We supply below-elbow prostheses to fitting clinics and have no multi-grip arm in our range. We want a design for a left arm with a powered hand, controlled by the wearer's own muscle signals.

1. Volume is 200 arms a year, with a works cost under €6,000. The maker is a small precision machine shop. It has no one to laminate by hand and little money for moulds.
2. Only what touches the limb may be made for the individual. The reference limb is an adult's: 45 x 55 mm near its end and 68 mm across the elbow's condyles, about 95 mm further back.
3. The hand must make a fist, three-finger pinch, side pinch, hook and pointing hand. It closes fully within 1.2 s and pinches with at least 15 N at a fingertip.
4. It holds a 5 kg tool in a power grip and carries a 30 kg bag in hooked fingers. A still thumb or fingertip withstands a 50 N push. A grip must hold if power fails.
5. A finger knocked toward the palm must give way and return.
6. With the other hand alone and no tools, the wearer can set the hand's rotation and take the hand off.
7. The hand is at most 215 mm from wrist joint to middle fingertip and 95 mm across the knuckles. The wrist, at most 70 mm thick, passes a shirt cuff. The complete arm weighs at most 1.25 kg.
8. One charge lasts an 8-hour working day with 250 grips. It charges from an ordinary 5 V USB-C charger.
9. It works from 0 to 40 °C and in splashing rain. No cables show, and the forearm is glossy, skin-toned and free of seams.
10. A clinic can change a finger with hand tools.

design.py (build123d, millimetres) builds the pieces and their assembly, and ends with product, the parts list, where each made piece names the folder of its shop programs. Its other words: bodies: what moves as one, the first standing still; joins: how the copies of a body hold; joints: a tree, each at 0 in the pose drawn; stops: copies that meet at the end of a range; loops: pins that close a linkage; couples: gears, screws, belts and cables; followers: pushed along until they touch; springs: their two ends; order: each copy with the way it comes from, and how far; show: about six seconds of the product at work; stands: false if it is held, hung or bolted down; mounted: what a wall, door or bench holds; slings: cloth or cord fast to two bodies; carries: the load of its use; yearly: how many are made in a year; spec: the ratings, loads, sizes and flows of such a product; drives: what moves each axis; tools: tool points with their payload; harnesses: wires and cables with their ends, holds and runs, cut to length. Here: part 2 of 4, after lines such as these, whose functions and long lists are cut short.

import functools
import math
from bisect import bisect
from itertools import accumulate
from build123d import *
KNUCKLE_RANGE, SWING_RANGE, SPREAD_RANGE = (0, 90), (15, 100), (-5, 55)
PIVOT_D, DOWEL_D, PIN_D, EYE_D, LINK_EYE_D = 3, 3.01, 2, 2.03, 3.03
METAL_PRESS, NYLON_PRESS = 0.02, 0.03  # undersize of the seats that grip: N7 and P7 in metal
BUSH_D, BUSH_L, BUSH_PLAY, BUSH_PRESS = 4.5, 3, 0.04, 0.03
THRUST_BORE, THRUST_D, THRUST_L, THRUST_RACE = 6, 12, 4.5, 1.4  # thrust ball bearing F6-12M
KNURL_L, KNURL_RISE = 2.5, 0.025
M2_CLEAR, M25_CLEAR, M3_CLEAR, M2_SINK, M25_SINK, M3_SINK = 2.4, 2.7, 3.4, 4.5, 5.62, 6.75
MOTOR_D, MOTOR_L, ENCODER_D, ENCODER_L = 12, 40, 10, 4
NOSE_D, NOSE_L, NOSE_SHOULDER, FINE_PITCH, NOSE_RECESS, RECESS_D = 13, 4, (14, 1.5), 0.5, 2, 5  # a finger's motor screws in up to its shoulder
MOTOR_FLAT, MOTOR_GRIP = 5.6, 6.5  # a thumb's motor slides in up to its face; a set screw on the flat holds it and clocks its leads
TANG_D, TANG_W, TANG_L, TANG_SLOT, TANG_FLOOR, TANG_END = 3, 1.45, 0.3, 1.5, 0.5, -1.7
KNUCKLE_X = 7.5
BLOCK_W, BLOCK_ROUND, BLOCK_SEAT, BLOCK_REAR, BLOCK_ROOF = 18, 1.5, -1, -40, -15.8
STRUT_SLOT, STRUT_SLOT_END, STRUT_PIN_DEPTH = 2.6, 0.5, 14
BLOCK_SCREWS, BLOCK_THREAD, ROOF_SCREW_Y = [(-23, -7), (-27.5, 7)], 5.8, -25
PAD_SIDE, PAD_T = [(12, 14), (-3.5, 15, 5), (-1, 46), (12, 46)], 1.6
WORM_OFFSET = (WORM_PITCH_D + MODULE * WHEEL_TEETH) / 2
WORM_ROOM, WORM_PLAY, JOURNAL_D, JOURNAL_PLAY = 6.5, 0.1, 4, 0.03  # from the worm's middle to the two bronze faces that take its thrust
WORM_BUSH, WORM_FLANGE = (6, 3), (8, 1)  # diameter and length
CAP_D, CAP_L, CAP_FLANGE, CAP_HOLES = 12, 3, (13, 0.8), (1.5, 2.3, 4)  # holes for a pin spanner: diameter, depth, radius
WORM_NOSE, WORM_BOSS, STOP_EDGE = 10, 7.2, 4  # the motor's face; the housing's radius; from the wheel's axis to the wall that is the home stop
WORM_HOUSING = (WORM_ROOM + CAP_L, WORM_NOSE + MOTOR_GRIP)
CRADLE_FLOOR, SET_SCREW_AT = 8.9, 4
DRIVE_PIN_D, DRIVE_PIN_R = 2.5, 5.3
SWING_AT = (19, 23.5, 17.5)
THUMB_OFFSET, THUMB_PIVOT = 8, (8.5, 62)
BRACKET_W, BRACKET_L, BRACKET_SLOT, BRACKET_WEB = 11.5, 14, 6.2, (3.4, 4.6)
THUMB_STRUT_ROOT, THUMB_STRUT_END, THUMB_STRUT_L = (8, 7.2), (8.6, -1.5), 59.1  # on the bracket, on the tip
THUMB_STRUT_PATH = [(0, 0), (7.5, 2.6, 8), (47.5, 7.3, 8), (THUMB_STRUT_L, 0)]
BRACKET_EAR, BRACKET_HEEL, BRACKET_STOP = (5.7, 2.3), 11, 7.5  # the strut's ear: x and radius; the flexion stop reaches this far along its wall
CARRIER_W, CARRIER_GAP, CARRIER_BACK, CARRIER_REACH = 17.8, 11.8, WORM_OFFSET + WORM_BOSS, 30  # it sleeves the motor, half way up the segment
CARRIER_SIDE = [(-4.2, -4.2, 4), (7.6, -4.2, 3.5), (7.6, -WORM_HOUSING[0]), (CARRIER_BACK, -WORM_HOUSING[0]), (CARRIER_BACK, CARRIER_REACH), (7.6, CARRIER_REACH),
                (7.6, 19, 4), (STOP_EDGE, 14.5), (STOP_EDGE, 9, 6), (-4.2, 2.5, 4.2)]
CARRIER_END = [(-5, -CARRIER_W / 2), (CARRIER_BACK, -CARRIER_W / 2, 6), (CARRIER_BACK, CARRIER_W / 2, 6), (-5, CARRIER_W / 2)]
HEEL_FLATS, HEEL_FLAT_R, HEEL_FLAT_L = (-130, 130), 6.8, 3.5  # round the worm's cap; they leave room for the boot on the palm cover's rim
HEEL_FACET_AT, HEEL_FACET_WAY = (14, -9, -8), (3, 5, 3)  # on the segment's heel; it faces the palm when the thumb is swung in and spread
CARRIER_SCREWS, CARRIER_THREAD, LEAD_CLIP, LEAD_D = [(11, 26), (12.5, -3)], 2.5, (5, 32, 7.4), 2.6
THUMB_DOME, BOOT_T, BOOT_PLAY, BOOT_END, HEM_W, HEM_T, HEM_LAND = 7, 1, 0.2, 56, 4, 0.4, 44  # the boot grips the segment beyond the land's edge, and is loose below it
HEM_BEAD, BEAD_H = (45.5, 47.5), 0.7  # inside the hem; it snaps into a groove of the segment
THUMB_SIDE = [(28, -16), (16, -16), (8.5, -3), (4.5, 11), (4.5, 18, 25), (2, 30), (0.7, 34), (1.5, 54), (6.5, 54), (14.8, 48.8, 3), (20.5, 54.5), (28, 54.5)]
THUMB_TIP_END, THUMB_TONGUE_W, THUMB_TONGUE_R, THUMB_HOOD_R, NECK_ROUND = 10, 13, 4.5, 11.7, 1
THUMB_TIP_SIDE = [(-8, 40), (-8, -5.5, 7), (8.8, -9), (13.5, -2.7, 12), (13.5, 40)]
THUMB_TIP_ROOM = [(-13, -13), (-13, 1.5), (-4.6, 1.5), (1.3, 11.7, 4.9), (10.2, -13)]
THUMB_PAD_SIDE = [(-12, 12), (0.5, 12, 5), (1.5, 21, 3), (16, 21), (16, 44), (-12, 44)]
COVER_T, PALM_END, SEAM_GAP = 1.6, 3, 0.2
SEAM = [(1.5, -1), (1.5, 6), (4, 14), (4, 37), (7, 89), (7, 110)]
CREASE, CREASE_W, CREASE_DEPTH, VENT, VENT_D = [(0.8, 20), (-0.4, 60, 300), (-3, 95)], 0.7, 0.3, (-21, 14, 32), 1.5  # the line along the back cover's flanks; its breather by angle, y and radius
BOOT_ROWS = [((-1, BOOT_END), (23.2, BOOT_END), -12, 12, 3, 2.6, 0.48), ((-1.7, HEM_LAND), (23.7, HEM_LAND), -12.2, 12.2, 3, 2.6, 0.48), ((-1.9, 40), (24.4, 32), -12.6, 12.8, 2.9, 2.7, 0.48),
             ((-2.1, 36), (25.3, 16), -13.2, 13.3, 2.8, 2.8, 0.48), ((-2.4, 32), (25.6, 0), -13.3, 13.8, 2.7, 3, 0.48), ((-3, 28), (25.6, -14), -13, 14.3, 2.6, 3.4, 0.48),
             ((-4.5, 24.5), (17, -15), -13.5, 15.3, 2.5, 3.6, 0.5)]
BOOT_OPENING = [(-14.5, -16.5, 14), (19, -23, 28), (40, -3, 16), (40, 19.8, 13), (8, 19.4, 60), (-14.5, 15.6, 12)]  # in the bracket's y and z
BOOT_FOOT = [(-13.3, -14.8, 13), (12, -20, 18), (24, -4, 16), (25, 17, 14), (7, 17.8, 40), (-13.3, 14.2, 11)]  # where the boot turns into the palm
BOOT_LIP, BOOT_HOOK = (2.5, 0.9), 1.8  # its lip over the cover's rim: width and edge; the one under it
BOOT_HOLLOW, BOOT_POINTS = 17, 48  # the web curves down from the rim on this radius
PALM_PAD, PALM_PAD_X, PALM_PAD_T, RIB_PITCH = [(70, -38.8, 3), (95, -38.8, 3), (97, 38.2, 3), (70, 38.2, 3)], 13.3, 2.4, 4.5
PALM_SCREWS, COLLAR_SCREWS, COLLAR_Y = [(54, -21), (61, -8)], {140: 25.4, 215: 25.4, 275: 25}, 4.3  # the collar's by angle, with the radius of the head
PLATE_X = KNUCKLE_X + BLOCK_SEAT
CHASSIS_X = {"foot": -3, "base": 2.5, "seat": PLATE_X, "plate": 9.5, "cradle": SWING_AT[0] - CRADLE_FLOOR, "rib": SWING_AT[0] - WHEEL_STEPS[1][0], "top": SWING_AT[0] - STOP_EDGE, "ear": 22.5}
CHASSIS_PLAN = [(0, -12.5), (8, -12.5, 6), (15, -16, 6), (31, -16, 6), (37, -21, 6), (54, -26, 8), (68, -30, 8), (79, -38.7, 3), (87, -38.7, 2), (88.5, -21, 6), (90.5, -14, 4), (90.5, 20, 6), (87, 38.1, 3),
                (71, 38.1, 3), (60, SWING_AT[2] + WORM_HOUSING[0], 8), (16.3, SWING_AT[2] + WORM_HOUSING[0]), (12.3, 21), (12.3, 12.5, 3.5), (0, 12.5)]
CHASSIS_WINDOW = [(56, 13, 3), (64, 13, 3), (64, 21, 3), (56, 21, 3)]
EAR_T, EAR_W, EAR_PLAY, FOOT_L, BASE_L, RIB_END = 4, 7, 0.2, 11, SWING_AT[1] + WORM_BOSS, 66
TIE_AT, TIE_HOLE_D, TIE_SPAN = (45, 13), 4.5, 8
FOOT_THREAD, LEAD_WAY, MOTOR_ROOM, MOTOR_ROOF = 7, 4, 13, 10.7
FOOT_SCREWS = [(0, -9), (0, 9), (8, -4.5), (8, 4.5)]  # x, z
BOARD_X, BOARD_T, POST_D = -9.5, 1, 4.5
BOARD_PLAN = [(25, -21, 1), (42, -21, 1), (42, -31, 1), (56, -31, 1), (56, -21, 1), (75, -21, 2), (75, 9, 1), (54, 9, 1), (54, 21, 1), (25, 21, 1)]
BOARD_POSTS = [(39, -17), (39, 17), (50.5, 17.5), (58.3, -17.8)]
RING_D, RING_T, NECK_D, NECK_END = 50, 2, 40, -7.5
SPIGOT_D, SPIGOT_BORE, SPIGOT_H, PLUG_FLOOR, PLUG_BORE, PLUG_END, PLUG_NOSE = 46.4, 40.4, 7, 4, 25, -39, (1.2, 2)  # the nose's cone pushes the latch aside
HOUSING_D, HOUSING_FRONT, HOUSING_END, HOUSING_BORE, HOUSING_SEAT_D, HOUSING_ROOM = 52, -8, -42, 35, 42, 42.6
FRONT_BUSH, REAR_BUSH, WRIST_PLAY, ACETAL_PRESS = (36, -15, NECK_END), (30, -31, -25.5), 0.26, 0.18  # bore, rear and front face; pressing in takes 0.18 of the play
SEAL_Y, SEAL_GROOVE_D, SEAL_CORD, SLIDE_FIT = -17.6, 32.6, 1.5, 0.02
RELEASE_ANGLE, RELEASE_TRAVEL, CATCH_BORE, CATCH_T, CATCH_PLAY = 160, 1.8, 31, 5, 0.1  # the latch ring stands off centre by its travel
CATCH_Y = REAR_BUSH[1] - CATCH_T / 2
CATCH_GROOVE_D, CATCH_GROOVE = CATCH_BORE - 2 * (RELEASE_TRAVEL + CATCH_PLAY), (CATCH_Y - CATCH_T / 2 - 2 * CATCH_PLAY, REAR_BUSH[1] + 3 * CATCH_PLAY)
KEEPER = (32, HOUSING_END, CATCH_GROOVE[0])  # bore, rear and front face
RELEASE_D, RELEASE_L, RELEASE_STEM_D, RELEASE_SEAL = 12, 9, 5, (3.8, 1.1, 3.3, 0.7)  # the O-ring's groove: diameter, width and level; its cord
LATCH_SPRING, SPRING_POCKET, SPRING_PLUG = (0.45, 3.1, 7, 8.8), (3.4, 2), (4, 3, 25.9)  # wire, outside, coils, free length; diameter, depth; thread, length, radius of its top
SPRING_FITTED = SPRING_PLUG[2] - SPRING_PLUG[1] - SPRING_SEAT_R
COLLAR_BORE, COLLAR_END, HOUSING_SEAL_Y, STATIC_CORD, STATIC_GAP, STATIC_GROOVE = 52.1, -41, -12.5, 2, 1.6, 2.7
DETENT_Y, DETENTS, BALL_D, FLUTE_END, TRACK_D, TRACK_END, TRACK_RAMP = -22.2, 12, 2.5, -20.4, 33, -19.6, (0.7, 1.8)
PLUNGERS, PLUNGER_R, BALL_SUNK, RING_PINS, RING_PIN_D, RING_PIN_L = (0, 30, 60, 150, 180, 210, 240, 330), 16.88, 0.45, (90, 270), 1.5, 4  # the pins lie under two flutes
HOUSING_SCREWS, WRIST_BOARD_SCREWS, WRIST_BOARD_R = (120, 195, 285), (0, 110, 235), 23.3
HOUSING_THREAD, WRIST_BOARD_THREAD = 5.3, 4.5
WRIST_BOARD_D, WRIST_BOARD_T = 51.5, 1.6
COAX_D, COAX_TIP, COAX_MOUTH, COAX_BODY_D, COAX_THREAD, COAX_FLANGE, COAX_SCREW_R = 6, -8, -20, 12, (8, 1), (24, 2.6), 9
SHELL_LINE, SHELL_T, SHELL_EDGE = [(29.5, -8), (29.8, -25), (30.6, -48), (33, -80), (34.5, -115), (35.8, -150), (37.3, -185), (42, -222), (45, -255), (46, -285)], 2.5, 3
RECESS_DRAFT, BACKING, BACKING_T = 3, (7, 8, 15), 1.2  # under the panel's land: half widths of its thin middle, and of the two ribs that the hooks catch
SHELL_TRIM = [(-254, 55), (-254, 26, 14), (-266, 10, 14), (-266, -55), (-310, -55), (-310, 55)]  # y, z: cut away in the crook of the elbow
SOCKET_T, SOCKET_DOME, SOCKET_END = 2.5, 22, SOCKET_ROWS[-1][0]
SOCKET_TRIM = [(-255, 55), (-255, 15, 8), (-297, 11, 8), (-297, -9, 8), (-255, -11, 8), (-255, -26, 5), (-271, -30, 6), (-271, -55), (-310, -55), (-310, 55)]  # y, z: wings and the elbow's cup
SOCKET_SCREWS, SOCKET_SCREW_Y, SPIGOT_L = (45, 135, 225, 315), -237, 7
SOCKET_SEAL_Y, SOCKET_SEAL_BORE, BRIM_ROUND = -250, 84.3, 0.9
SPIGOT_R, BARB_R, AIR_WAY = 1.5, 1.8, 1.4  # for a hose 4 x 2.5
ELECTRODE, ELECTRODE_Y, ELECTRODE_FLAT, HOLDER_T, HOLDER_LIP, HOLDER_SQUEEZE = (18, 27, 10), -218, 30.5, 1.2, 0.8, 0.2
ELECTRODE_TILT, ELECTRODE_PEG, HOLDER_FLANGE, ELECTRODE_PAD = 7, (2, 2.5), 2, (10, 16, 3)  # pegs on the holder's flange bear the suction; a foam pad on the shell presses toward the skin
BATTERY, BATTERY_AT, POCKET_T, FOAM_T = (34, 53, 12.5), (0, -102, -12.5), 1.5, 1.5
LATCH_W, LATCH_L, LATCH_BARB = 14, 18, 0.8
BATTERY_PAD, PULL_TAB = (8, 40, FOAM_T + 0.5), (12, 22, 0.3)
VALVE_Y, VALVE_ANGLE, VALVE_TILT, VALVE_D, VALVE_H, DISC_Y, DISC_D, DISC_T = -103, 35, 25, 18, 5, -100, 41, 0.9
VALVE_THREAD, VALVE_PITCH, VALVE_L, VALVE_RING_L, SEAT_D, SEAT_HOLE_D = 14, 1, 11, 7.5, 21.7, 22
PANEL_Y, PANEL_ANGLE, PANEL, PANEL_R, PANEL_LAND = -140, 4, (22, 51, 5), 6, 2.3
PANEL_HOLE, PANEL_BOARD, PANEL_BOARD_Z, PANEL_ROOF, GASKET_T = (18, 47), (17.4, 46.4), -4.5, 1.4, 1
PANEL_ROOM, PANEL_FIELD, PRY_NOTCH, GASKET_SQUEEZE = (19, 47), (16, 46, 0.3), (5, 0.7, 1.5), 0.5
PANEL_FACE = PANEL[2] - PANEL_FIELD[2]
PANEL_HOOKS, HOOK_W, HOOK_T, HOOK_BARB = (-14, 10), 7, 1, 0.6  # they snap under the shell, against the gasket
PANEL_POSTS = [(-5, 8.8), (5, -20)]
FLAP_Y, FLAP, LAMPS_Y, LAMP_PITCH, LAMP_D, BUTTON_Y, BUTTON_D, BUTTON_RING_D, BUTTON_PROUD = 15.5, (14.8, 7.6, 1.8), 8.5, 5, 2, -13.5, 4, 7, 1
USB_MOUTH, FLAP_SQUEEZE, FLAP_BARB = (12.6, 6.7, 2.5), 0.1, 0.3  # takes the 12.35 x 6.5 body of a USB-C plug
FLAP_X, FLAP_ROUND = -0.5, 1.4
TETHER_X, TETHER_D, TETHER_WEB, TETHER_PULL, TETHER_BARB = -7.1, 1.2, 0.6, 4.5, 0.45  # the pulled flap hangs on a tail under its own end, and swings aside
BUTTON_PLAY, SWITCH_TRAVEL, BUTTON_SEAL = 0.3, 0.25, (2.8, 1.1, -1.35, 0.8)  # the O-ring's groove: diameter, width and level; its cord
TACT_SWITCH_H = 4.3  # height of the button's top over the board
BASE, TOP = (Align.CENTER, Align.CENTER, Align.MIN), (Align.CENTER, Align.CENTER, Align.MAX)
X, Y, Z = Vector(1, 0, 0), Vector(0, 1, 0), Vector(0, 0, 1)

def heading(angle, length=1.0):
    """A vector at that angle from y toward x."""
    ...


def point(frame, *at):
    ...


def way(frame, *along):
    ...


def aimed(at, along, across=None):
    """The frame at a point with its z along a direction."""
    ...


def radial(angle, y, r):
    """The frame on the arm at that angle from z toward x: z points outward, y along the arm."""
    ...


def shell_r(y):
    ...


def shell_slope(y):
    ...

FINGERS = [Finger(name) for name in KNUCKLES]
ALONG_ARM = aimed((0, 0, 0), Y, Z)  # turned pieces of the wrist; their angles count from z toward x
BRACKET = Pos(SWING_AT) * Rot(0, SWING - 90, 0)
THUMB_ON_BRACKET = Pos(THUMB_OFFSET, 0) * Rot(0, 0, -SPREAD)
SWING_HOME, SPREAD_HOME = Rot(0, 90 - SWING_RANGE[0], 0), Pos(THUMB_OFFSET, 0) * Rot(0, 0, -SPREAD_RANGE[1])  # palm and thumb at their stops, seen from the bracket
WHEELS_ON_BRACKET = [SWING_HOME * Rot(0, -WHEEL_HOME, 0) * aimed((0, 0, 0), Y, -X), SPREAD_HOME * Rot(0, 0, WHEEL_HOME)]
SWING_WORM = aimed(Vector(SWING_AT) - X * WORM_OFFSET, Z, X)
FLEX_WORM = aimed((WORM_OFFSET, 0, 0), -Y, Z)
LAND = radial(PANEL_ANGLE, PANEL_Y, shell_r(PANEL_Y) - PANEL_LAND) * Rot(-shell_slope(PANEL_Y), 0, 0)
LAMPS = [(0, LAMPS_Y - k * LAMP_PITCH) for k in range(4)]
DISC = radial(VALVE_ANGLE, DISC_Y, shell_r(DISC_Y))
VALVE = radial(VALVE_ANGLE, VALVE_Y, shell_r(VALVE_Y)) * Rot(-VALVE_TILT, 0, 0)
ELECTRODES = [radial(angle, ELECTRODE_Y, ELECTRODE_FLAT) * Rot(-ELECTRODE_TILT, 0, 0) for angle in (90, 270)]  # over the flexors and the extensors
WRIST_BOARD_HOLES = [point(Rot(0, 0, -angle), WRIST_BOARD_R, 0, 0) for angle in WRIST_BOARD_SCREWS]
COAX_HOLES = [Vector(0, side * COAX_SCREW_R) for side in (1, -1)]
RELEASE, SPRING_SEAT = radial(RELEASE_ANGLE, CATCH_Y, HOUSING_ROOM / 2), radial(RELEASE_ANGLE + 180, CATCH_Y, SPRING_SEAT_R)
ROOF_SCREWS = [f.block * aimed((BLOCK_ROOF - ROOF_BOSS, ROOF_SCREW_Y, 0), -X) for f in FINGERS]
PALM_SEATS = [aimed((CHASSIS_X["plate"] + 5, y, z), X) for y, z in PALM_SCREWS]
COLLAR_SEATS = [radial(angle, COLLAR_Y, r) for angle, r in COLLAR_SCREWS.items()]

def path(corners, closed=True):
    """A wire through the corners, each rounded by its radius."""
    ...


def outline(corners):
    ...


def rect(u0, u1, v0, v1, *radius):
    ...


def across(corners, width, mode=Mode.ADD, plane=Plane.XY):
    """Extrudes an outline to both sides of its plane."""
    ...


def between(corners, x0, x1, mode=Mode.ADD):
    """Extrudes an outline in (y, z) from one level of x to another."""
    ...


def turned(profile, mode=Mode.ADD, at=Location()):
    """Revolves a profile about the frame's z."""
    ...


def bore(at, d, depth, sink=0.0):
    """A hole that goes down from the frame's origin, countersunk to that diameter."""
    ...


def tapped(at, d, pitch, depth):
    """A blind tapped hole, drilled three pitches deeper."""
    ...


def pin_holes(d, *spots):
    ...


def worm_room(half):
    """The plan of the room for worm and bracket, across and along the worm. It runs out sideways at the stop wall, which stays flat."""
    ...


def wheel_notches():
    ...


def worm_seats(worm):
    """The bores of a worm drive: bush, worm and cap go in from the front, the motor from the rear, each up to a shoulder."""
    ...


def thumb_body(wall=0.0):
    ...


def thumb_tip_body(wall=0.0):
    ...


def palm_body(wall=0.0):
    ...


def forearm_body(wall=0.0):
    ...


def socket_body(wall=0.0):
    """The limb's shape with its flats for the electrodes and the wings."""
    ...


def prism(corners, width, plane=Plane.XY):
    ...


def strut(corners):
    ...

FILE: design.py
def make_swing_bracket():
    """Its two slanted faces are the home stops: one meets the chassis, the other the carrier."""
    half, slot, end, lean = BRACKET_W / 2, BRACKET_SLOT / 2, BRACKET_L / 2, math.radians(SWING_RANGE[0])
    toe, (ear, ear_r) = point(SPREAD_HOME, BRACKET_STOP, WORM_ROOM), BRACKET_EAR
    peak = toe.Y + (toe.X - ear) * math.tan(math.radians(SPREAD_RANGE[1]))
    heel = lambda z: -(WORM_ROOM + z * math.sin(lean)) / math.cos(lean)
    with BuildPart() as bracket:
        across([(-10, -end), (BRACKET_HEEL, -end, 5), (toe.X, toe.Y, 2.5), (ear, peak, ear_r), (ear, end), (-10, end)], BRACKET_W + 2)
        across([(heel(-half), -half, 5), (30, -half), (30, half), (heel(half), half, 2.5)], 40, Mode.INTERSECT, Plane.XZ)
        across(rect(-10, BRACKET_WEB[0], -slot, slot), 20, Mode.SUBTRACT)  # swing wheel
        across(rect(BRACKET_WEB[1], 30, -20, 20), BRACKET_SLOT, Mode.SUBTRACT)  # flexion wheel and strut
        for wheel in WHEELS_ON_BRACKET:
            bore(wheel * Pos(0, 0, end), DOWEL_D - METAL_PRESS, BRACKET_L)
            bore(wheel * Pos(DRIVE_PIN_R, 0, end), DRIVE_PIN_D, BRACKET_L)
        pin_holes(PIN_D - METAL_PRESS, THUMB_STRUT_ROOT)
    return bracket.part


def make_thumb_carrier():
    with BuildPart() as carrier:
        across(CARRIER_SIDE, CARRIER_W + 2)
        across(CARRIER_END, 80, Mode.INTERSECT, Plane.XZ)
        across(rect(-10, STOP_EDGE, -20, 20), CARRIER_GAP, Mode.SUBTRACT)
        across(rect(-10, WORM_OFFSET - WORM_BOSS, -20, 0), CARRIER_GAP, Mode.SUBTRACT)
        for plan, floor in ((worm_room(CARRIER_GAP / 2), 30), *wheel_notches()):
            between([(-v, u, *r) for u, v, *r in plan], STOP_EDGE - 10, floor, Mode.SUBTRACT)
        for angle in HEEL_FLATS:
            corner = Pos(WORM_OFFSET, -WORM_HOUSING[0]) * Rot(0, angle, 0)
            across(rect(HEEL_FLAT_R, CARRIER_W, 0, HEEL_FLAT_L), CARRIER_W, Mode.SUBTRACT, Plane(corner))
        worm_seats(FLEX_WORM)
        bore(aimed((WORM_OFFSET, CARRIER_REACH, 0), Y), MOTOR_D, CARRIER_REACH - WORM_NOSE)
        pin_holes(BUSH_D, (0, 0))
        pin_holes(CARRIER_THREAD, *CARRIER_SCREWS)
    return carrier.part


def trough(half, end, edge=0):
    """A round-bottomed room along the flexion drive, open toward the palm, with a fillet at its far end."""
    room = Solid.extrude(Plane.XZ * outline([(-10, -half), (WORM_OFFSET + half, -half, half), (WORM_OFFSET + half, half, half), (-10, half)]), Y * end)
    return room.fillet(edge, room.edges().group_by(Axis.Y)[-1]) if edge else room


def make_thumb_segment():
    (x, y), r, motor_end, (clip_x, clip_y, clip_z) = THUMB_PIVOT, THUMB_TONGUE_R, WORM_NOSE + MOTOR_L + 0.6, LEAD_CLIP
    can, encoder = MOTOR_D / 2 + 0.2, ENCODER_D / 2 + 0.3
    with BuildPart() as segment:
        add(thumb_body(BOOT_T + BOOT_PLAY))
        add(thumb_body(BOOT_T) & prism(rect(-20, 30, HEM_LAND, BOOT_END), 40))
        add(prism(rect(-20, 30, *HEM_BEAD), 40) - thumb_body(BOOT_T + BEAD_H), mode=Mode.SUBTRACT)
        across(THUMB_SIDE, 40, Mode.INTERSECT)
        split(bisect_by=Plane(HEEL_FACET_AT, z_dir=HEEL_FACET_WAY))
        across([(x - r, motor_end - 2), (x + r + 2, motor_end - 2), (x + r, motor_end + 2, 4), (x + r, y + r, r), (x - r, y + r, r)], THUMB_TONGUE_W)
        room = [(x + 0.15 if x > 0 else -10, z + math.copysign(0.15, z), *r) for x, z, *r in CARRIER_END]
        extrude(Plane.XZ.offset(WORM_HOUSING[0] + 0.15) * outline(room), amount=-WORM_HOUSING[0] - CARRIER_REACH - 0.3, mode=Mode.SUBTRACT)
        add(trough(CAP_FLANGE[0] / 2 + 0.2, -WORM_HOUSING[0] - CAP_FLANGE[1] - 0.2), mode=Mode.SUBTRACT)
        add(trough(can, motor_end - ENCODER_L), mode=Mode.SUBTRACT)
        add(trough(encoder, motor_end, NECK_ROUND), mode=Mode.SUBTRACT)
        across(rect(-10, x + r + 2, motor_end - 1, y + 10), STRUT_SLOT, Mode.SUBTRACT)
        floor = clip_z + LEAD_D / 2  # the leads' channel runs out before the tongue's neck
        between([(clip_y + 2, 0), (clip_y + 2, floor, 1), (clip_y + 6, floor, 10), (HEM_LAND + 2, can - 0.5), (HEM_LAND + 2, 0)], -10, clip_x + 2, Mode.SUBTRACT)
        bore(aimed(Vector(LEAD_CLIP) + Y * 3.5, Y), LEAD_D, 7)
        pin_holes(BUSH_D, THUMB_PIVOT)
        for seat in carrier_screws():
            bore(seat, M25_CLEAR, 4, M25_SINK)
    return segment.part


def carrier_screws():
    return [aimed((*spot, side * (CARRIER_W / 2 + 2.2)), Z * side) for spot in CARRIER_SCREWS for side in (1, -1)]


def make_thumb_tip():
    with BuildPart() as tip:
        add(thumb_tip_body())
        add(prism(THUMB_PAD_SIDE, 40) - thumb_tip_body(PAD_T), mode=Mode.SUBTRACT)
        across(THUMB_TIP_SIDE, 40, Mode.INTERSECT)
        across(THUMB_TIP_ROOM, THUMB_TONGUE_W + 0.4, Mode.SUBTRACT)
        with BuildSketch() as slot:
            Circle(THUMB_HOOD_R)
            add(outline(rect(0, 20, -20, 2)), mode=Mode.INTERSECT)
        extrude(slot.sketch, amount=STRUT_SLOT / 2, both=True, mode=Mode.SUBTRACT)
        pin_holes(PIVOT_D - NYLON_PRESS, (0, 0))
        pin_holes(PIN_D - NYLON_PRESS, THUMB_STRUT_END)
    return tip.part


def make_thumb_pad():
    with BuildPart() as pad:
        add(thumb_tip_body())
        across(THUMB_PAD_SIDE, 40, Mode.INTERSECT)
        add(thumb_tip_body(PAD_T), mode=Mode.SUBTRACT)
    return pad.part


def make_thumb_strut():
    return strut(THUMB_STRUT_PATH)


def boot_opening():
    """The palm cover's opening for the thumb, in the bracket's frame."""
    return Solid.extrude(Plane.YZ.offset(-20) * outline(BOOT_OPENING), X * 50)


def spaced(fine):
    """A ring of points at even steps round a closed line."""
    run = [0, *accumulate((b - a).length for a, b in zip(fine, fine[1:]))]
    spots = [(bisect(run, s := run[-1] * k / BOOT_POINTS) - 1, s) for k in range(BOOT_POINTS)]
    return [fine[i] + (fine[i + 1] - fine[i]) * ((s - run[i]) / (run[i + 1] - run[i])) for i, s in spots]


def mixed(a, b, share):
    return [p + (q - p) * share for p, q in zip(a, b)]


def boot_ring(web, back, z0, z1, inner, outer, widest):
    """One section of the boot, from the thumb's back round by +z."""
    web, back, fine = Vector(web), Vector(back), []
    middle = web + (back - web) * widest
    for k in range(401):
        c, s = math.cos(k * math.pi / 200), round(math.sin(k * math.pi / 200), 9)
        end, power = (back, outer) if c > 0 else (web, inner)
        fine.append(middle + (end - middle) * abs(c) ** (2 / power) + Z * ((z0 + z1) / 2 + (z1 - z0) / 2 * math.copysign(abs(s) ** (2 / power), s)))
    return spaced(fine)


def hem_ring(y, wall=0.0):
    """The hem's section at y, that far under the skin."""
    ring = mixed(boot_ring(*BOOT_ROWS[0]), boot_ring(*BOOT_ROWS[1]), (BOOT_END - y) / (BOOT_END - HEM_LAND))
    return [p + (ring[(k + 1) % BOOT_POINTS] - ring[k - 1]).cross(Y).normalized() * wall for k, p in enumerate(ring)]


def palm_ring(corners, rim=0.0, wall=0.0):
    """An outline, wider by that rim, laid on the palm that far under its skin. In the thumb's frame, from the wrist round by +z."""
    edge = outline(corners).outer_wire()
    fine = [Vector(0, p.X, p.Y) for p in edge.positions([k / 600 for k in range(600)])]
    fine.sort(key=lambda p: math.atan2(p.Z, -p.Y) % math.tau)
    ring, skin = spaced(fine + fine[:1]), BRACKET.inverse() * palm_body(wall)
    ring = [p + X.cross(ring[(k + 1) % BOOT_POINTS] - ring[k - 1]).normalized() * rim for k, p in enumerate(ring)]
    return [point(THUMB_ON_BRACKET.inverse(), skin.find_intersection_points(Axis(p + X * 50, -X))[0][0]) for p in ring]


@functools.cache
def boot_rings():
    """The boot's four runs of rings: outer skin, foot, inner skin and hem. Each begins where the one before ends."""
    (lip, edge), (low, high) = BOOT_LIP, HEM_BEAD
    rim, down = palm_ring(BOOT_OPENING, 0, -1.2 * BOOT_T), way(THUMB_ON_BRACKET.inverse(), -X)
    bend = [p + down * ((p - q).cross(down).length ** 2 / (2 * BOOT_HOLLOW)) for p, q in zip(palm_ring(BOOT_FOOT, 0, -2.5 * BOOT_T), rim)]
    skin = [*(boot_ring(*row) for row in BOOT_ROWS[1:]), bend, rim, palm_ring(BOOT_OPENING, lip, -edge)]
    for _ in range(2):  # the corners between the sections are rounded off
        skin = [skin[0], *[mixed(a, b, share) for a, b in zip(skin, skin[1:]) for share in (0.25, 0.75)][1:-1], skin[-1]]
    lining = [[p + (ring[(k + 1) % BOOT_POINTS] - ring[k - 1]).cross(above[k] - below[k]).normalized() * BOOT_T for k, p in enumerate(ring)] for above, ring, below in zip(skin, skin[1:], skin[2:])]
    lining = [hem_ring(HEM_LAND, BOOT_T), *lining[:-4]]
    foot = [palm_ring(BOOT_OPENING, *place) for place in ((lip, 0), (0, 0), (0, COVER_T), (BOOT_HOOK, COVER_T), (BOOT_HOOK, COVER_T + BOOT_T), (-BOOT_T, COVER_T + BOOT_T))]
    hem = [hem_ring(*place) for place in ((low, BOOT_T), (low + BEAD_H, BOOT_T + BEAD_H), (high, BOOT_T + BEAD_H), (high, BOOT_T), (BOOT_END, BOOT_T), (BOOT_END, -HEM_T), (BOOT_END - HEM_W, -HEM_T), (BOOT_END - HEM_W, 0))]
    return skin, [skin[-1], *foot, lining[-1]], lining[::-1], [lining[0], *hem, skin[0]]


def boot_profile(k):
    """The cut through the boot's wall from hem to foot, at the k-th point of its rings."""
    skin, foot, lining, hem = ([ring[k] for ring in run] for run in boot_rings())
    curve, corners = lambda spots: Edge.make_spline(spots, parameters=list(range(len(spots)))), lambda spots: Wire.make_polygon(spots, close=False).edges()
    return Wire([curve(skin), *corners(foot), curve(lining), *corners(hem)])


def make_thumb_boot():
    """One soft skin that flares from the thumb into the palm. Its hollow web pays out as the thumb spreads, and it slides over the thumb's heel as that swings.
    A bead holds the hem on the segment; the foot's two lips take the palm cover's rim between them."""
    profiles = [boot_profile(k - BOOT_POINTS // 2) for k in range(BOOT_POINTS)]
    with BuildPart() as boot:
        add(Solid(Shell.make_loft(profiles + profiles[:1])))
    return boot.part


# ---------------------------------------------------------------- palm

def make_palm_chassis():
    level, (_, y, z) = CHASSIS_X, SWING_AT
    gap = BRACKET_L / 2 + EAR_PLAY
    root = y + gap + EAR_T
    with BuildPart() as chassis:
        between(rect(-1, 100, -50, 50), level["seat"], level["plate"])
        between(rect(-1, FOOT_L, -50, 50), level["foot"], level["base"])
        between(rect(-1, y, -50, 50), level["base"], level["seat"])
        housing = [(level["seat"], FOOT_L), (level["foot"], FOOT_L), (level["foot"], BASE_L, WORM_BOSS), (level["seat"], BASE_L)]
        extrude(Plane.XY.offset(z - WORM_HOUSING[1]) * outline(housing), amount=30)
        between([(20, -16), (root, -16), (root, -12, 3.5), (RIB_END, -12, 4), (RIB_END, 3, 4), (root, 3, 3.5), (root, 7), (20, 7)], level["plate"], level["rib"])
        between(rect(-1, root, -50, 50), level["plate"], level["rib"])
        between(rect(-1, root, -50, z + EAR_W / 2), level["rib"], level["top"])
        between(rect(y - gap - EAR_T, y + gap + EAR_T, z - EAR_W / 2, z + EAR_W / 2), level["top"], level["ear"])
        between(CHASSIS_PLAN, -10, 30, Mode.INTERSECT)
        for plan, floor in ((worm_room(gap), CRADLE_FLOOR), *wheel_notches()):
            between([(y + u, z + v, *r) for u, v, *r in plan], SWING_AT[0] - floor, 30, Mode.SUBTRACT)
        between(rect(y - gap, y + gap, z, 40), level["rib"], 30, Mode.SUBTRACT)
        between(rect(y - CARRIER_GAP / 2, y + CARRIER_GAP / 2, z - WORM_ROOM, z + WORM_ROOM, 1.6), -10, 30, Mode.SUBTRACT)  # the worm's room
        across(rect(-10, MOTOR_ROOF, y - MOTOR_ROOM / 2, y + MOTOR_ROOM / 2, 3.5), 40, Mode.SUBTRACT, Plane.XY.offset(z - WORM_HOUSING[1] - 20))  # the swing motor's room
        between(rect(-10, FOOT_L + 3, -4, 4, 3.5), -10, LEAD_WAY, Mode.SUBTRACT)  # way out for the coaxial socket's leads
        between(CHASSIS_WINDOW, 0, 20, Mode.SUBTRACT)
        for side in (1, -1):
            bore(aimed((level["plate"], TIE_AT[0], TIE_AT[1] + side * TIE_SPAN / 2), X), TIE_HOLE_D, 5)
        worm_seats(SWING_WORM)
        bore(aimed(Vector(SWING_AT) + Y * (gap + EAR_T), Y), BUSH_D, 2 * (gap + EAR_T))
        for x, side in FOOT_SCREWS:
            tapped(aimed((x, 0, side), -Y), 3, 0.5, FOOT_THREAD)
        for seat in module_screws():
            bore(seat, M2_CLEAR, 4, M2_SINK)
        for spot in BOARD_POSTS + PALM_SCREWS:
            bore(aimed((level["seat"], *spot), -X), 2, level["rib"] - level["seat"])
    return chassis.part


def module_screws():
    return [f.block * aimed((CHASSIS_X["plate"] - KNUCKLE_X, y, z), X) for f in FINGERS for y, z in BLOCK_SCREWS]


def cover_shell(side):
    """The palm's skin on one side of the seam, cut back round the knuckles, with its screw holes at the wrist."""
    add(palm_body())
    across([*[(x + side * SEAM_GAP / 2, y) for x, y in SEAM], (side * 50, SEAM[-1][1]), (side * 50, SEAM[0][1])], 120, Mode.INTERSECT)
    add(palm_body(COVER_T), mode=Mode.SUBTRACT)
    for f, outward in zip(FINGERS, (4, 0, 0, -4)):
        across([(-30, -19), (-12, -19), (-10, -17.3), (-0.8, -17.3), (7.4, -7.8), (20, -7.8), (20, 20), (-30, 20)], BLOCK_W + 2.6 + 2 * abs(outward), Mode.SUBTRACT, Plane(f.block).offset(outward))
    for seat in COLLAR_SEATS:
        bore(seat, M2_CLEAR, 3, M2_SINK)


def cover_boss(seat, depth):
    """A boss from the skin down to that depth under a screw's head."""
    add(Solid.make_cylinder(3.4, 30, Plane(seat).offset(-depth)) & palm_body(COVER_T / 2))
    bore(seat * Pos(0, 0, 30), 4.4, 30)
    bore(seat, M2_CLEAR, depth)


def make_back_cover():
    with BuildPart() as cover:
        cover_shell(-1)
        crease = Solid.extrude(Plane.XY.offset(-60) * Face(path(CREASE, closed=False).offset_2d(CREASE_W / 2)), Z * 120)
        add(crease - palm_body(CREASE_DEPTH), mode=Mode.SUBTRACT)
        bore(radial(*VENT), VENT_D, 8)
        for seat in ROOF_SCREWS:
            cover_boss(seat, KNUCKLE_X + BLOCK_ROOF - seat.position.X)
    return cover.part


def make_palm_cover():
    with BuildPart() as cover:
        cover_shell(1)
        between(PALM_PAD, PALM_PAD_X - 1.5, PALM_PAD_X)  # floor under the pad
        between(PALM_PAD, PALM_PAD_X, 30, Mode.SUBTRACT)
        for seat, level in zip(PALM_SEATS, ("plate", "rib")):
            cover_boss(seat, seat.position.X - CHASSIS_X[level])
        add(BRACKET * boot_opening(), mode=Mode.SUBTRACT)
        for seat in module_screws():  # with the pad peeled off, a finger can be changed through these
            bore(seat * Pos(0, 0, 10), M2_SINK + 0.3, 10)
    return cover.part


def make_palm_pad():
    with BuildPart() as pad:
        extrude(outline(PALM_PAD), amount=PALM_PAD_T)
        fillet(pad.edges().group_by(Axis.Z)[-1], 1.2)
        with Locations(*[(PALM_PAD[0][0] + k * RIB_PITCH, 0, PALM_PAD_T) for k in range(1, 6)]):
            Cylinder(0.8, 80, rotation=(90, 0, 0), mode=Mode.SUBTRACT)
    return pad.part


def make_board_post():
    with BuildPart() as post:
        Cylinder(POST_D / 2, PLATE_X - BOARD_X, align=TOP)
        pin_holes(2.2, (0, 0))
    return post.part


def make_controller_board():
    with BuildPart() as board:
        extrude(outline([(z, y, r) for y, z, r in BOARD_PLAN]), amount=BOARD_T)
        pin_holes(2.2, *[(z, y) for y, z in BOARD_POSTS])
    return board.part


# ---------------------------------------------------------------- wrist

def plug_outside():
    """Nose, rear journal, the detent ring's seat, front journal, neck, ring and spigot."""
    rear, front, seat, ring, spigot = (REAR_BUSH[0] - WRIST_PLAY) / 2, (FRONT_BUSH[0] - WRIST_PLAY) / 2, (REAR_BUSH[0] - SLIDE_FIT) / 2, RING_D / 2, SPIGOT_D / 2
    return [(rear - PLUG_NOSE[0], PLUG_END), (rear, PLUG_END + PLUG_NOSE[1]), (rear, REAR_BUSH[2] + 0.3), (seat, REAR_BUSH[2] + 0.8), (seat, FRONT_BUSH[1]), (front - 0.5, FRONT_BUSH[1]),
            (front, FRONT_BUSH[1] + 1), (front, NECK_END), (NECK_D / 2, NECK_END), (NECK_D / 2, -RING_T),
            (ring - 0.5, -RING_T), (ring, 0.5 - RING_T), (ring, 0), (spigot, 0), (spigot, SPIGOT_H - 0.5), (spigot - 0.5, SPIGOT_H)]


def around(angle, z, r):
    """The frame on a turned piece's skin, with z outward."""
    return Rot(0, 0, angle) * aimed((r, 0, z), X)


def make_wrist_plug():
    """The hand's half of the quick-disconnect. The latch lies in a groove that runs all round, so the hand turns while it is locked."""
    inside = [(SPIGOT_BORE / 2, SPIGOT_H), (SPIGOT_BORE / 2, 0), (COAX_THREAD[0] / 2, 0), (COAX_THREAD[0] / 2, -PLUG_FLOOR), (PLUG_BORE / 2, -PLUG_FLOOR), (PLUG_BORE / 2, PLUG_END)]
    with BuildPart() as plug:
        turned(plug_outside() + inside)
        turned(rect(CATCH_GROOVE_D / 2, CATCH_BORE / 2, *CATCH_GROOVE), Mode.SUBTRACT)
        for angle in RING_PINS:
            bore(around(angle, DETENT_Y, TRACK_D / 2), RING_PIN_D, 5)
        pin_holes(M3_CLEAR, *[(z, x) for x, z in FOOT_SCREWS])
        for angle in COLLAR_SCREWS:
            bore(around(angle, COLLAR_Y, RING_D / 2), 2, 6)
    return plug.part


def detent_ring_profile():
    """A ramp that lifts the plungers as the hand goes on, their hard track, and a collar for the O-ring."""
    r, track, collar, front, rear = REAR_BUSH[0] / 2, TRACK_D / 2, HOUSING_BORE / 2 - 0.1, FRONT_BUSH[1], REAR_BUSH[2] + 0.5
    return [(r, rear), (track - TRACK_RAMP[0], rear), (track, rear + TRACK_RAMP[1]), (track, TRACK_END), (collar, TRACK_END), (collar, front), (r, front)]


def flutes():
    return [heading(k * 360 / DETENTS, PLUNGER_R + BALL_SUNK) + Z * FLUTE_END for k in range(DETENTS)]


def make_detent_ring():
    """Its flutes run out at the rear, so the plungers hold the hand against turning and let it pull off."""
    with BuildPart() as ring:
        turned(detent_ring_profile())
        turned(rect(SEAL_GROOVE_D / 2, HOUSING_BORE / 2, SEAL_Y - 1, SEAL_Y + 1), Mode.SUBTRACT)
        with Locations(*flutes()):
            Cylinder(BALL_D / 2, 10, align=TOP, mode=Mode.SUBTRACT)
        for angle in RING_PINS:
            bore(around(angle, DETENT_Y, TRACK_D / 2), RING_PIN_D, 3)
    return ring.part


def sleeve_profile(seat_d, bore_d, rear, front):
    """An acetal ring that is pressed into the housing, with a lead-in on every edge: the outside from the rear, then the bore from the front."""
    r, out, edge = bore_d / 2, (seat_d + ACETAL_PRESS) / 2, 0.4
    return [(out - edge, rear), (out, rear + edge), (out, front - edge), (out - edge, front), (r + edge, front), (r, front - edge), (r, rear + edge), (r + edge, rear)]


def sleeve(*sizes):
    with BuildPart() as ring:
        turned(sleeve_profile(*sizes))
    return ring.part


def make_front_bush():
    return sleeve(HOUSING_SEAT_D, *FRONT_BUSH)


def make_rear_bush():
    return sleeve(HOUSING_SEAT_D, *REAR_BUSH)


def make_latch_keeper():
    return sleeve(HOUSING_ROOM, *KEEPER)


def latch_profile():
    r, out, half = CATCH_BORE / 2, HOUSING_ROOM / 2 - RELEASE_TRAVEL, CATCH_T / 2
    return [(out, -half), (out, half), (r + 0.6, half), (r, half - 1), (r, -half)]


def make_wrist_latch():
    """It slides across the housing, along x. The spring keeps its far side 1.2 deep in the plug's groove; the button centres it, and the hand pulls off."""
    out = latch_profile()[0][0]
    with BuildPart() as latch:
        turned(latch_profile())
        bore(around(0, 0, out), 2, 6)
        bore(around(180, 0, out), *SPRING_POCKET)
    return latch.part


def make_latch_spring():
    wire, outside, *_ = LATCH_SPRING
    with BuildPart() as spring:
        turned(rect(outside / 2 - wire, outside / 2, 0, SPRING_FITTED))
    return spring.part

def release_profile():
    """From the latch outward. The head stops on the housing when the latch is centred."""
    r, head, under = RELEASE_STEM_D / 2 - 0.04, RELEASE_D / 2, (HOUSING_D - HOUSING_ROOM) / 2 + RELEASE_TRAVEL
    return [(0, 0), (r - 0.3, 0), (r, 0.3), (r, under), (head, under), (head, RELEASE_L - 0.4), (head - 0.4, RELEASE_L), (0, RELEASE_L)]


def make_release_button():
    d, width, z, _ = RELEASE_SEAL
    with BuildPart() as button:
        turned(release_profile())
        turned(rect(d / 2, RELEASE_STEM_D, z - width / 2, z + width / 2), Mode.SUBTRACT)
        bore(Pos(0, 0, RELEASE_L), 2.2, RELEASE_L, M2_SINK)
    return button.part


def housing_profile():
    """Inside: the front bush's seat, the seal's land, the rear bush's seat, and the room for latch and keeper."""
    out, land, seat, room = HOUSING_D / 2, HOUSING_BORE / 2, HOUSING_SEAT_D / 2, HOUSING_ROOM / 2
    return [(out - 0.5, HOUSING_END), (out, HOUSING_END + 0.5), (out, HOUSING_FRONT - 0.5), (out - 0.5, HOUSING_FRONT), (seat + 0.3, HOUSING_FRONT), (seat, HOUSING_FRONT - 0.3),
            (seat, FRONT_BUSH[1]), (land + 0.4, FRONT_BUSH[1]), (land, FRONT_BUSH[1] - 1.2), (land, REAR_BUSH[2]),
            (seat, REAR_BUSH[2]), (seat, REAR_BUSH[1] + 0.8), (room, REAR_BUSH[1] + 0.3), (room, HOUSING_END)]


def static_groove(bore_d, y):
    """The section of the groove for an O-ring that seals in that bore."""
    return rect(bore_d / 2 - STATIC_GAP, bore_d / 2, y - STATIC_GROOVE / 2, y + STATIC_GROOVE / 2)


def make_wrist_housing():
    out = HOUSING_D / 2
    with BuildPart() as housing:
        turned(housing_profile())
        turned(static_groove(COLLAR_BORE, HOUSING_SEAL_Y), Mode.SUBTRACT)
        for angle in PLUNGERS:
            bore(around(angle, DETENT_Y, out), 4, 12)
        bore(around(RELEASE_ANGLE, CATCH_Y, out), RELEASE_STEM_D, 7, RELEASE_STEM_D + 0.8)
        bore(around(RELEASE_ANGLE + 180, CATCH_Y, out), SPRING_PLUG[0], 7)
        for angle in HOUSING_SCREWS:
            tapped(around(angle, DETENT_Y, out), 3, 0.5, HOUSING_THREAD)
        for angle in WRIST_BOARD_SCREWS:
            tapped(Rot(0, 0, angle) * aimed((WRIST_BOARD_R, 0, HOUSING_END), -Z), 2, 0.4, WRIST_BOARD_THREAD)
    return housing.part


def make_wrist_board():
    with BuildPart() as board:
        Cylinder(WRIST_BOARD_D / 2, WRIST_BOARD_T, align=BASE)
        pin_holes(2.2, *WRIST_BOARD_HOLES, *COAX_HOLES)
    return board.part


# ---------------------------------------------------------------- forearm

def collar_profile():
    """The wrist housing's seat, bored after moulding, with a lead-in for the O-ring."""
    r = COLLAR_BORE / 2
    return [(r + 0.45, HOUSING_FRONT), (r, HOUSING_FRONT - 1.5), (r, COLLAR_END - 2)]


def shell_skin():
    body = forearm_body().solid()
    return body.fillet(SHELL_EDGE, [body.edges().filter_by(GeomType.CIRCLE).sort_by(Axis.Y)[-1]])


def shell_room():
    """The inside. The backing of the panel's land runs out toward the wrist, so the core draws out at the elbow."""
    middle, rib, edge = BACKING
    half = [(middle, -BACKING_T), (rib, -SHELL_T), (edge, -SHELL_T), (edge, 5)]
    rear = Plane(LAND * Plane.XZ.offset(PANEL[1] / 2 + SHELL_T).location)
    backing = Solid.extrude(rear * outline(half + [(-x, z) for x, z in reversed(half)]), rear.z_dir * (PANEL_Y + 5))
    with BuildPart() as room:
        add(forearm_body(SHELL_T))
        turned([(0, 0), (0, COLLAR_END), (COLLAR_BORE / 2, COLLAR_END), (COLLAR_BORE / 2 + SHELL_T, COLLAR_END - 4 * SHELL_T), (COLLAR_BORE / 2 + SHELL_T, 0)], Mode.SUBTRACT, ALONG_ARM)  # the collar tapers into the wall
        add(backing, mode=Mode.SUBTRACT)
    return room.part


def panel_recess(height=5):
    """The panel's land and the opening in it."""
    with BuildPart() as recess:
        with BuildSketch(Plane(LAND)):
            RectangleRounded(PANEL[0] + 0.4, PANEL[1] + 0.4, PANEL_R + 0.2)
        extrude(amount=height, taper=-RECESS_DRAFT)
        with BuildSketch(Plane(LAND).offset(-SHELL_T - 0.5)):
            RectangleRounded(*PANEL_HOLE, 3.5)
        extrude(amount=SHELL_T + 1, taper=-RECESS_DRAFT)
    return recess.part


def housing_screws():
    return [radial(angle, DETENT_Y, shell_r(DETENT_Y) - 0.3) for angle in HOUSING_SCREWS]


def make_forearm_shell():
    room, recess = shell_room(), panel_recess()
    with BuildPart() as shell:
        add(shell_skin())
        add(room, mode=Mode.SUBTRACT)
        turned([(0, HOUSING_FRONT), *collar_profile(), (0, collar_profile()[-1][1])], Mode.SUBTRACT, ALONG_ARM)
        across(SHELL_TRIM, 120, Mode.SUBTRACT, Plane.YZ)
        add(recess, mode=Mode.SUBTRACT)
        bore(VALVE * Pos(0, 0, 10), SEAT_HOLE_D, 25)
        bore(RELEASE * Pos(0, 0, RELEASE_L + 1), RELEASE_D + 0.5, RELEASE_L)
        for seat in housing_screws() + socket_screws():
            bore(seat, M3_CLEAR, 5, M3_SINK)
    return shell.part


def socket_screws():
    return [radial(angle, SOCKET_SCREW_Y, shell_r(SOCKET_SCREW_Y)) * Rot(-shell_slope(SOCKET_SCREW_Y), 0, 0) for angle in SOCKET_SCREWS]


def spigot(root, tip):
    """The side of a barbed hose spigot between two levels."""
    barb = tip + (root - tip) * 0.4
    return [(SPIGOT_R, root), (SPIGOT_R, barb), (BARB_R, barb), (SPIGOT_R, tip)]


def make_inner_socket():
    end, rim = SOCKET_END, HOLDER_T - HOLDER_SQUEEZE
    with BuildPart() as socket:
        add(socket_body())
        for seat in socket_screws():  # bosses that lie against the shell
            add(Solid.make_cone(6, 4, 13, Plane(seat).offset(-13.5)) & forearm_body(SHELL_T + 0.05))
        turned([(0, end - 1), (4, end - 1), (4, end + 1), *spigot(end + 2, end + SPIGOT_L), (0, end + SPIGOT_L)], at=ALONG_ARM)
        turned(rect(0, SOCKET_SEAL_BORE / 2 - 0.5, SOCKET_SEAL_Y - 3, SOCKET_SEAL_Y + 2.5), at=ALONG_ARM)
        turned(static_groove(SOCKET_SEAL_BORE, SOCKET_SEAL_Y), Mode.SUBTRACT, ALONG_ARM)
        add(socket_body(SOCKET_T), mode=Mode.SUBTRACT)
        across(SOCKET_TRIM, 120, Mode.SUBTRACT, Plane.YZ)
        brim = path(SOCKET_TRIM)
        fillet([e for e in socket.edges().filter_by(Axis.X, reverse=True) if all(brim.distance_to(((e @ t).Y, (e @ t).Z, 0)) < 0.01 for t in (0, 0.5, 1))], BRIM_ROUND)
        bore(ALONG_ARM * Pos(0, 0, end + SPIGOT_L), AIR_WAY, SPIGOT_L + 5)
        with BuildSketch(*[Plane(site) for site in ELECTRODES]):
            RectangleRounded(ELECTRODE[0] + 2 * rim, ELECTRODE[1] + 2 * rim, 3 + rim)
        extrude(amount=6, both=True, mode=Mode.SUBTRACT)
        for seat in socket_screws():
            bore(seat, 4, SHELL_T + 4.3)
    return socket.part


def make_electrode_holder():
    with BuildPart() as holder:
        for z, height, rim in ((-SOCKET_T - 1, 1, HOLDER_T + HOLDER_LIP), (-SOCKET_T, SOCKET_T, HOLDER_T), (0, HOLDER_FLANGE, HOLDER_T + HOLDER_LIP)):
            with BuildSketch(Plane.XY.offset(z)):
                RectangleRounded(ELECTRODE[0] + 2 * rim, ELECTRODE[1] + 2 * rim, 3 + rim)
                RectangleRounded(*(size - 2 * HOLDER_SQUEEZE for size in ELECTRODE[:2]), 3 - HOLDER_SQUEEZE, mode=Mode.SUBTRACT)
            extrude(amount=height)
    return holder.part


def foam_pad(w, l, thickness):
    with BuildPart() as pad:
        with BuildSketch():
            RectangleRounded(w, l, 3)
        extrude(amount=thickness)
    return pad.part


def make_electrode_pad():
    return foam_pad(*ELECTRODE_PAD)


def make_valve_seat():
    here = VALVE.inverse()
    with BuildPart() as seat:
        with Locations(here * DISC):
            Cylinder(DISC_D / 2, 30)
        add(here * forearm_body(-DISC_T), mode=Mode.INTERSECT)
        add(here * forearm_body(-0.03), mode=Mode.SUBTRACT)
        with BuildSketch(Plane(here * LAND)):
            RectangleRounded(PANEL[0] + 0.4, PANEL[1] + 0.4, PANEL_R + 0.2)
        extrude(amount=6, both=True, mode=Mode.SUBTRACT)
        add(Solid.make_cylinder(SEAT_D / 2, 20, Plane.XY.offset(-VALVE_L + 2)) & here * forearm_body(-DISC_T / 2))
        bore(Pos(0, 0, 10), VALVE_D + 0.3, 10 + VALVE_RING_L)
        pin_holes(VALVE_THREAD + 1, (0, 0))
    return seat.part


def make_valve_ring():
    with BuildPart() as ring:
        turned(rect(VALVE_THREAD / 2, VALVE_D / 2, -VALVE_RING_L, 0))
    return ring.part


def make_battery_pocket():
    w, l, h = BATTERY
    with BuildPart() as pocket:
        with Locations((0, POCKET_T / 2, h / 2 + FOAM_T + POCKET_T)):
            Box(w + 1 + 2 * POCKET_T, l + POCKET_T, h + FOAM_T + 2 * POCKET_T, align=TOP)
            with GridLocations(w - 8, 0, 2, 1):
                Box(5, l + POCKET_T, 40, align=TOP)  # feet, bonded to the shell
        add(Pos(BATTERY_AT).inverse() * forearm_body(SHELL_T + 0.03), mode=Mode.INTERSECT)
        with Locations((0, 0, FOAM_T / 2)):
            Box(w + 1, l, h + FOAM_T, mode=Mode.SUBTRACT)
        with Locations((0, l / 2, FOAM_T / 2)):
            Box(w / 2, 10, h + FOAM_T, mode=Mode.SUBTRACT)  # for the lead, and to push the pack out
        with Locations(*[(side * (LATCH_W + 1) / 2, -l / 2, -h / 2) for side in (1, -1)]):
            Box(1, 2 * LATCH_L, 2 * POCKET_T, mode=Mode.SUBTRACT)
        hook = [(0, 0), (-0.3, 0), (-0.3, LATCH_BARB), (-1.3, LATCH_BARB), (-4, -0.3), (-4, -POCKET_T), (0, -POCKET_T)]
        across([(y - l / 2, z - h / 2) for y, z in hook], LATCH_W, plane=Plane.YZ)  # a fingertip presses it down to free the pack
    return pocket.part


def make_battery_pad():
    return foam_pad(*BATTERY_PAD)


def make_panel():
    w, l, h = PANEL
    ceiling, side, catch = PANEL_FACE - PANEL_ROOF, PANEL_HOLE[0] / 2, -GASKET_T - SHELL_T
    hook = [(side - 0.1, ceiling), (side - 0.1, catch), (side + HOOK_BARB, catch), (side + HOOK_BARB, catch - 0.1), (side - 0.1, catch - 0.9), (side - 0.1 - HOOK_T, catch - 0.9), (side - 0.1 - HOOK_T, ceiling)]
    with BuildPart() as panel:
        with BuildSketch():
            RectangleRounded(w, l, PANEL_R)
        extrude(amount=h)
        fillet(panel.edges().group_by(Axis.Z)[-1], 2)
        with BuildSketch(Plane.XY.offset(PANEL_FACE)):
            RectangleRounded(*PANEL_FIELD[:2], 3.5)
        extrude(amount=h, mode=Mode.SUBTRACT)
        with BuildSketch():
            RectangleRounded(*PANEL_ROOM, 4.5)
        extrude(amount=ceiling, mode=Mode.SUBTRACT)
        across(rect(-PRY_NOTCH[0] / 2, PRY_NOTCH[0] / 2, -l, PRY_NOTCH[1] - l / 2), 2 * PRY_NOTCH[2], Mode.SUBTRACT)
        for y in PANEL_HOOKS:
            for hand in (1, -1):
                across([(hand * x, z) for x, z in hook], HOOK_W, plane=Plane.XZ.offset(-y))
        with Locations(*[(*spot, PANEL_BOARD_Z) for spot in PANEL_POSTS]):
            Cylinder(2.2, ceiling - PANEL_BOARD_Z, align=BASE)
            Cylinder(0.85, 6.5, align=BASE, mode=Mode.SUBTRACT)
        pin_holes(LAMP_D - NYLON_PRESS, *LAMPS)
        pin_holes(BUTTON_RING_D + 0.3, (0, BUTTON_Y))
        pin_holes(TETHER_D + 0.1, (TETHER_X, FLAP_Y))
        across(rect(TETHER_X, 0, FLAP_Y - TETHER_WEB / 2, FLAP_Y + TETHER_WEB / 2), 2 * h, Mode.SUBTRACT)
        with BuildSketch():
            with Locations((0, FLAP_Y)):
                RectangleRounded(*USB_MOUTH)
        extrude(amount=h, mode=Mode.SUBTRACT)
    return panel.part


def make_panel_gasket():
    with BuildPart() as gasket:
        with BuildSketch():
            RectangleRounded(*PANEL[:2], PANEL_R)
            RectangleRounded(*PANEL_HOLE, 3.5, mode=Mode.SUBTRACT)
        extrude(amount=GASKET_T + GASKET_SQUEEZE)
    return gasket.part


def make_charging_flap():
    (w, l, r), tail, anchor = USB_MOUTH, TETHER_D / 2, -PANEL_ROOF - TETHER_PULL
    with BuildPart() as flap:
        for z, rim in ((0, FLAP_SQUEEZE), (-PANEL_ROOF, FLAP_SQUEEZE), (-PANEL_ROOF - 0.35, FLAP_BARB), (-PANEL_ROOF - 1, -0.2)):  # the lip, ramped both ways
            with BuildSketch(Plane.XY.offset(z)):
                RectangleRounded(w + 2 * rim, l + 2 * rim, r + rim)
        loft(ruled=True)
        with BuildSketch(Plane.XY.offset(-PANEL_ROOF - 1)):
            RectangleRounded(w - 1.6, l - 1.6, r - 0.8)
        extrude(amount=PANEL_ROOF + 1, taper=2, mode=Mode.SUBTRACT)
        with BuildSketch():
            with Locations((FLAP_X, 0)):
                SlotOverall(*FLAP[:2])
        extrude(amount=FLAP[2])
        fillet(flap.edges().group_by(Axis.Z)[-1], FLAP_ROUND)
        turned([(0, 0), (tail, 0), (tail, anchor), (tail + TETHER_BARB, anchor), (tail - 0.2, anchor - 1.5), (0, anchor - 1.5)], at=Pos(TETHER_X, 0))
        across(rect(TETHER_X, 0.5 - w / 2, -PANEL_ROOF - 1, 0), TETHER_WEB, plane=Plane.XZ)
    return flap.part


def button_ring_profile():
    r, out = BUTTON_D / 2 + 0.05, BUTTON_RING_D / 2
    return [(r, -PANEL_ROOF - 1), (out + 1, -PANEL_ROOF - 1), (out + 1, -PANEL_ROOF), (out, -PANEL_ROOF), (out, 0.1), (r, 0.1)]


def make_button_ring():
    with BuildPart() as ring:
        turned(button_ring_profile())
    return ring.part


def button_profile():
    """Its top still stands over the ring's when the switch has closed, so a flat or gloved fingertip works it."""
    r, under, foot = BUTTON_D / 2, -PANEL_ROOF - 1, PANEL_BOARD_Z + TACT_SWITCH_H + BUTTON_PLAY - PANEL_FACE
    return [(0, foot), (r + 0.8, foot), (r + 0.8, under), (r, under), (r, BUTTON_PROUD - 0.3), (r - 0.3, BUTTON_PROUD), (0, BUTTON_PROUD)]


def make_power_button():
    d, width, z, _ = BUTTON_SEAL
    with BuildPart() as button:
        turned(button_profile())
        turned(rect(d / 2, BUTTON_D, z - width / 2, z + width / 2), Mode.SUBTRACT)
    return button.part


def make_panel_board():
    with BuildPart() as board:
        with BuildSketch():
            RectangleRounded(*PANEL_BOARD, 3)
        extrude(amount=BOARD_T)
        pin_holes(2.4, *PANEL_POSTS)
    return board.part


# ---------------------------------------------------------------- bought parts

def gearmotor(*nose):
    """Turns a gear motor with that profile between its face and its can."""
    r, rear = MOTOR_D / 2 - 0.01, ENCODER_L - MOTOR_L
    turned([(0, -5), (TANG_D / 2 + 0.02, -5), (TANG_D / 2 + 0.02, -NOSE_RECESS), (RECESS_D / 2, -NOSE_RECESS), (RECESS_D / 2, 0), *nose, (r, nose[-1][1] - 0.3),
            (r, rear), (ENCODER_D / 2, rear), (ENCODER_D / 2, -MOTOR_L), (0, -MOTOR_L)])


def make_finger_gearmotor():
    with BuildPart() as motor:
        gearmotor((NOSE_D / 2, 0), (NOSE_D / 2, -NOSE_L), (NOSE_SHOULDER[0] / 2, -NOSE_L), (NOSE_SHOULDER[0] / 2, -NOSE_L - NOSE_SHOULDER[1]))
    return motor.part


def make_thumb_gearmotor():
    with BuildPart() as motor:
        gearmotor((MOTOR_D / 2 - 0.3, 0))
        with Locations((MOTOR_FLAT + 1, 0, 0)):
            Box(2, MOTOR_D, 2 * MOTOR_GRIP, mode=Mode.SUBTRACT)
    return motor.part


def make_gearmotor_shaft():
    with BuildPart() as shaft:
        turned(rect(0, TANG_D / 2, -5, -NOSE_RECESS))
        with Locations((0, 0, TANG_L)):
            Box(TANG_D - 0.4, TANG_W, TANG_L + NOSE_RECESS, align=TOP)
    return shaft.part


def make_ring(bore_d, outside, width, edge=0.1):
    """A thrust bearing's shaft washer, a bush or a plain washer."""
    with BuildPart() as ring:
        turned(rect(bore_d / 2, outside / 2, 0, width))
        chamfer(ring.edges().filter_by(GeomType.CIRCLE), edge)
    return ring.part


def make_thrust_race():
    """A thrust bearing's housing washer with its ball cage."""
    r, out, top = THRUST_BORE / 2 + 0.1, THRUST_D / 2 - 0.01, THRUST_L - THRUST_RACE
    with BuildPart() as race:
        turned([(r, 0), (out, 0), (out, THRUST_RACE), (out - 0.3, THRUST_RACE), (out - 0.3, top), (r, top)])
    return race.part


def make_worm_bush():
    r, out, (flange_d, flange_t) = JOURNAL_D / 2, (WORM_BUSH[0] + BUSH_PRESS) / 2, WORM_FLANGE
    with BuildPart() as bush:
        turned([(r, 0), (flange_d / 2, 0), (flange_d / 2, -flange_t), (out, -flange_t), (out, 0.3 - WORM_BUSH[1]), (out - 0.3, -WORM_BUSH[1]), (r, -WORM_BUSH[1])])
    return bush.part


def make_set_screw(d, length):
    r, chamfer_w = d / 2, 0.12 * d
    with BuildPart() as screw:
        turned([(0, -length), (r - chamfer_w, -length), (r, chamfer_w - length), (r, 0), (0, 0)])
        with BuildSketch():
            RegularPolygon(r / 2, 6, major_radius=False)
        extrude(amount=-1.2, mode=Mode.SUBTRACT)
    return screw.part


def make_pin(d, length, knurled=False):
    with BuildPart() as pin:
        Cylinder(d / 2, length, align=BASE)
        chamfer(pin.edges().filter_by(GeomType.CIRCLE), d / 10)
        if knurled:
            turned(rect(0, d / 2 + KNURL_RISE, length - KNURL_L - 0.5, length - 0.5))
    return pin.part


def make_screw(kind, d, length):
    head, high = {"cap": (1.83, 1), "pan": (2, 0.8), "sunk": (2.24, 0), "tapping": (1.9, 0.83)}[kind]
    r, h = head * d / 2, high * d
    crown = {"cap": [(d / 2, 0), (r, 0), (r, h)], "sunk": [(d / 2, d / 2 - r), (r, 0)]}.get(kind, [(d / 2, 0), (r, 0), (r, h, 0.7 * h)])
    with BuildPart() as screw:
        turned([(0, -length), (0.38 * d, -length), (d / 2, 0.12 * d - length), *crown, (0, h)])
        with BuildSketch(Plane.XY.offset(h)):
            if kind in ("pan", "tapping"):
                Rectangle(d, d / 4)
                Rectangle(d / 4, d)
            else:
                RegularPolygon(0.42 * d if kind == "cap" else d / 3, 6, major_radius=False)
        extrude(amount=-0.44 * d, mode=Mode.SUBTRACT)
    return screw.part


def make_insert():
    with BuildPart() as insert:
        turned(rect(1.5, 2, -4, 0))
    return insert.part
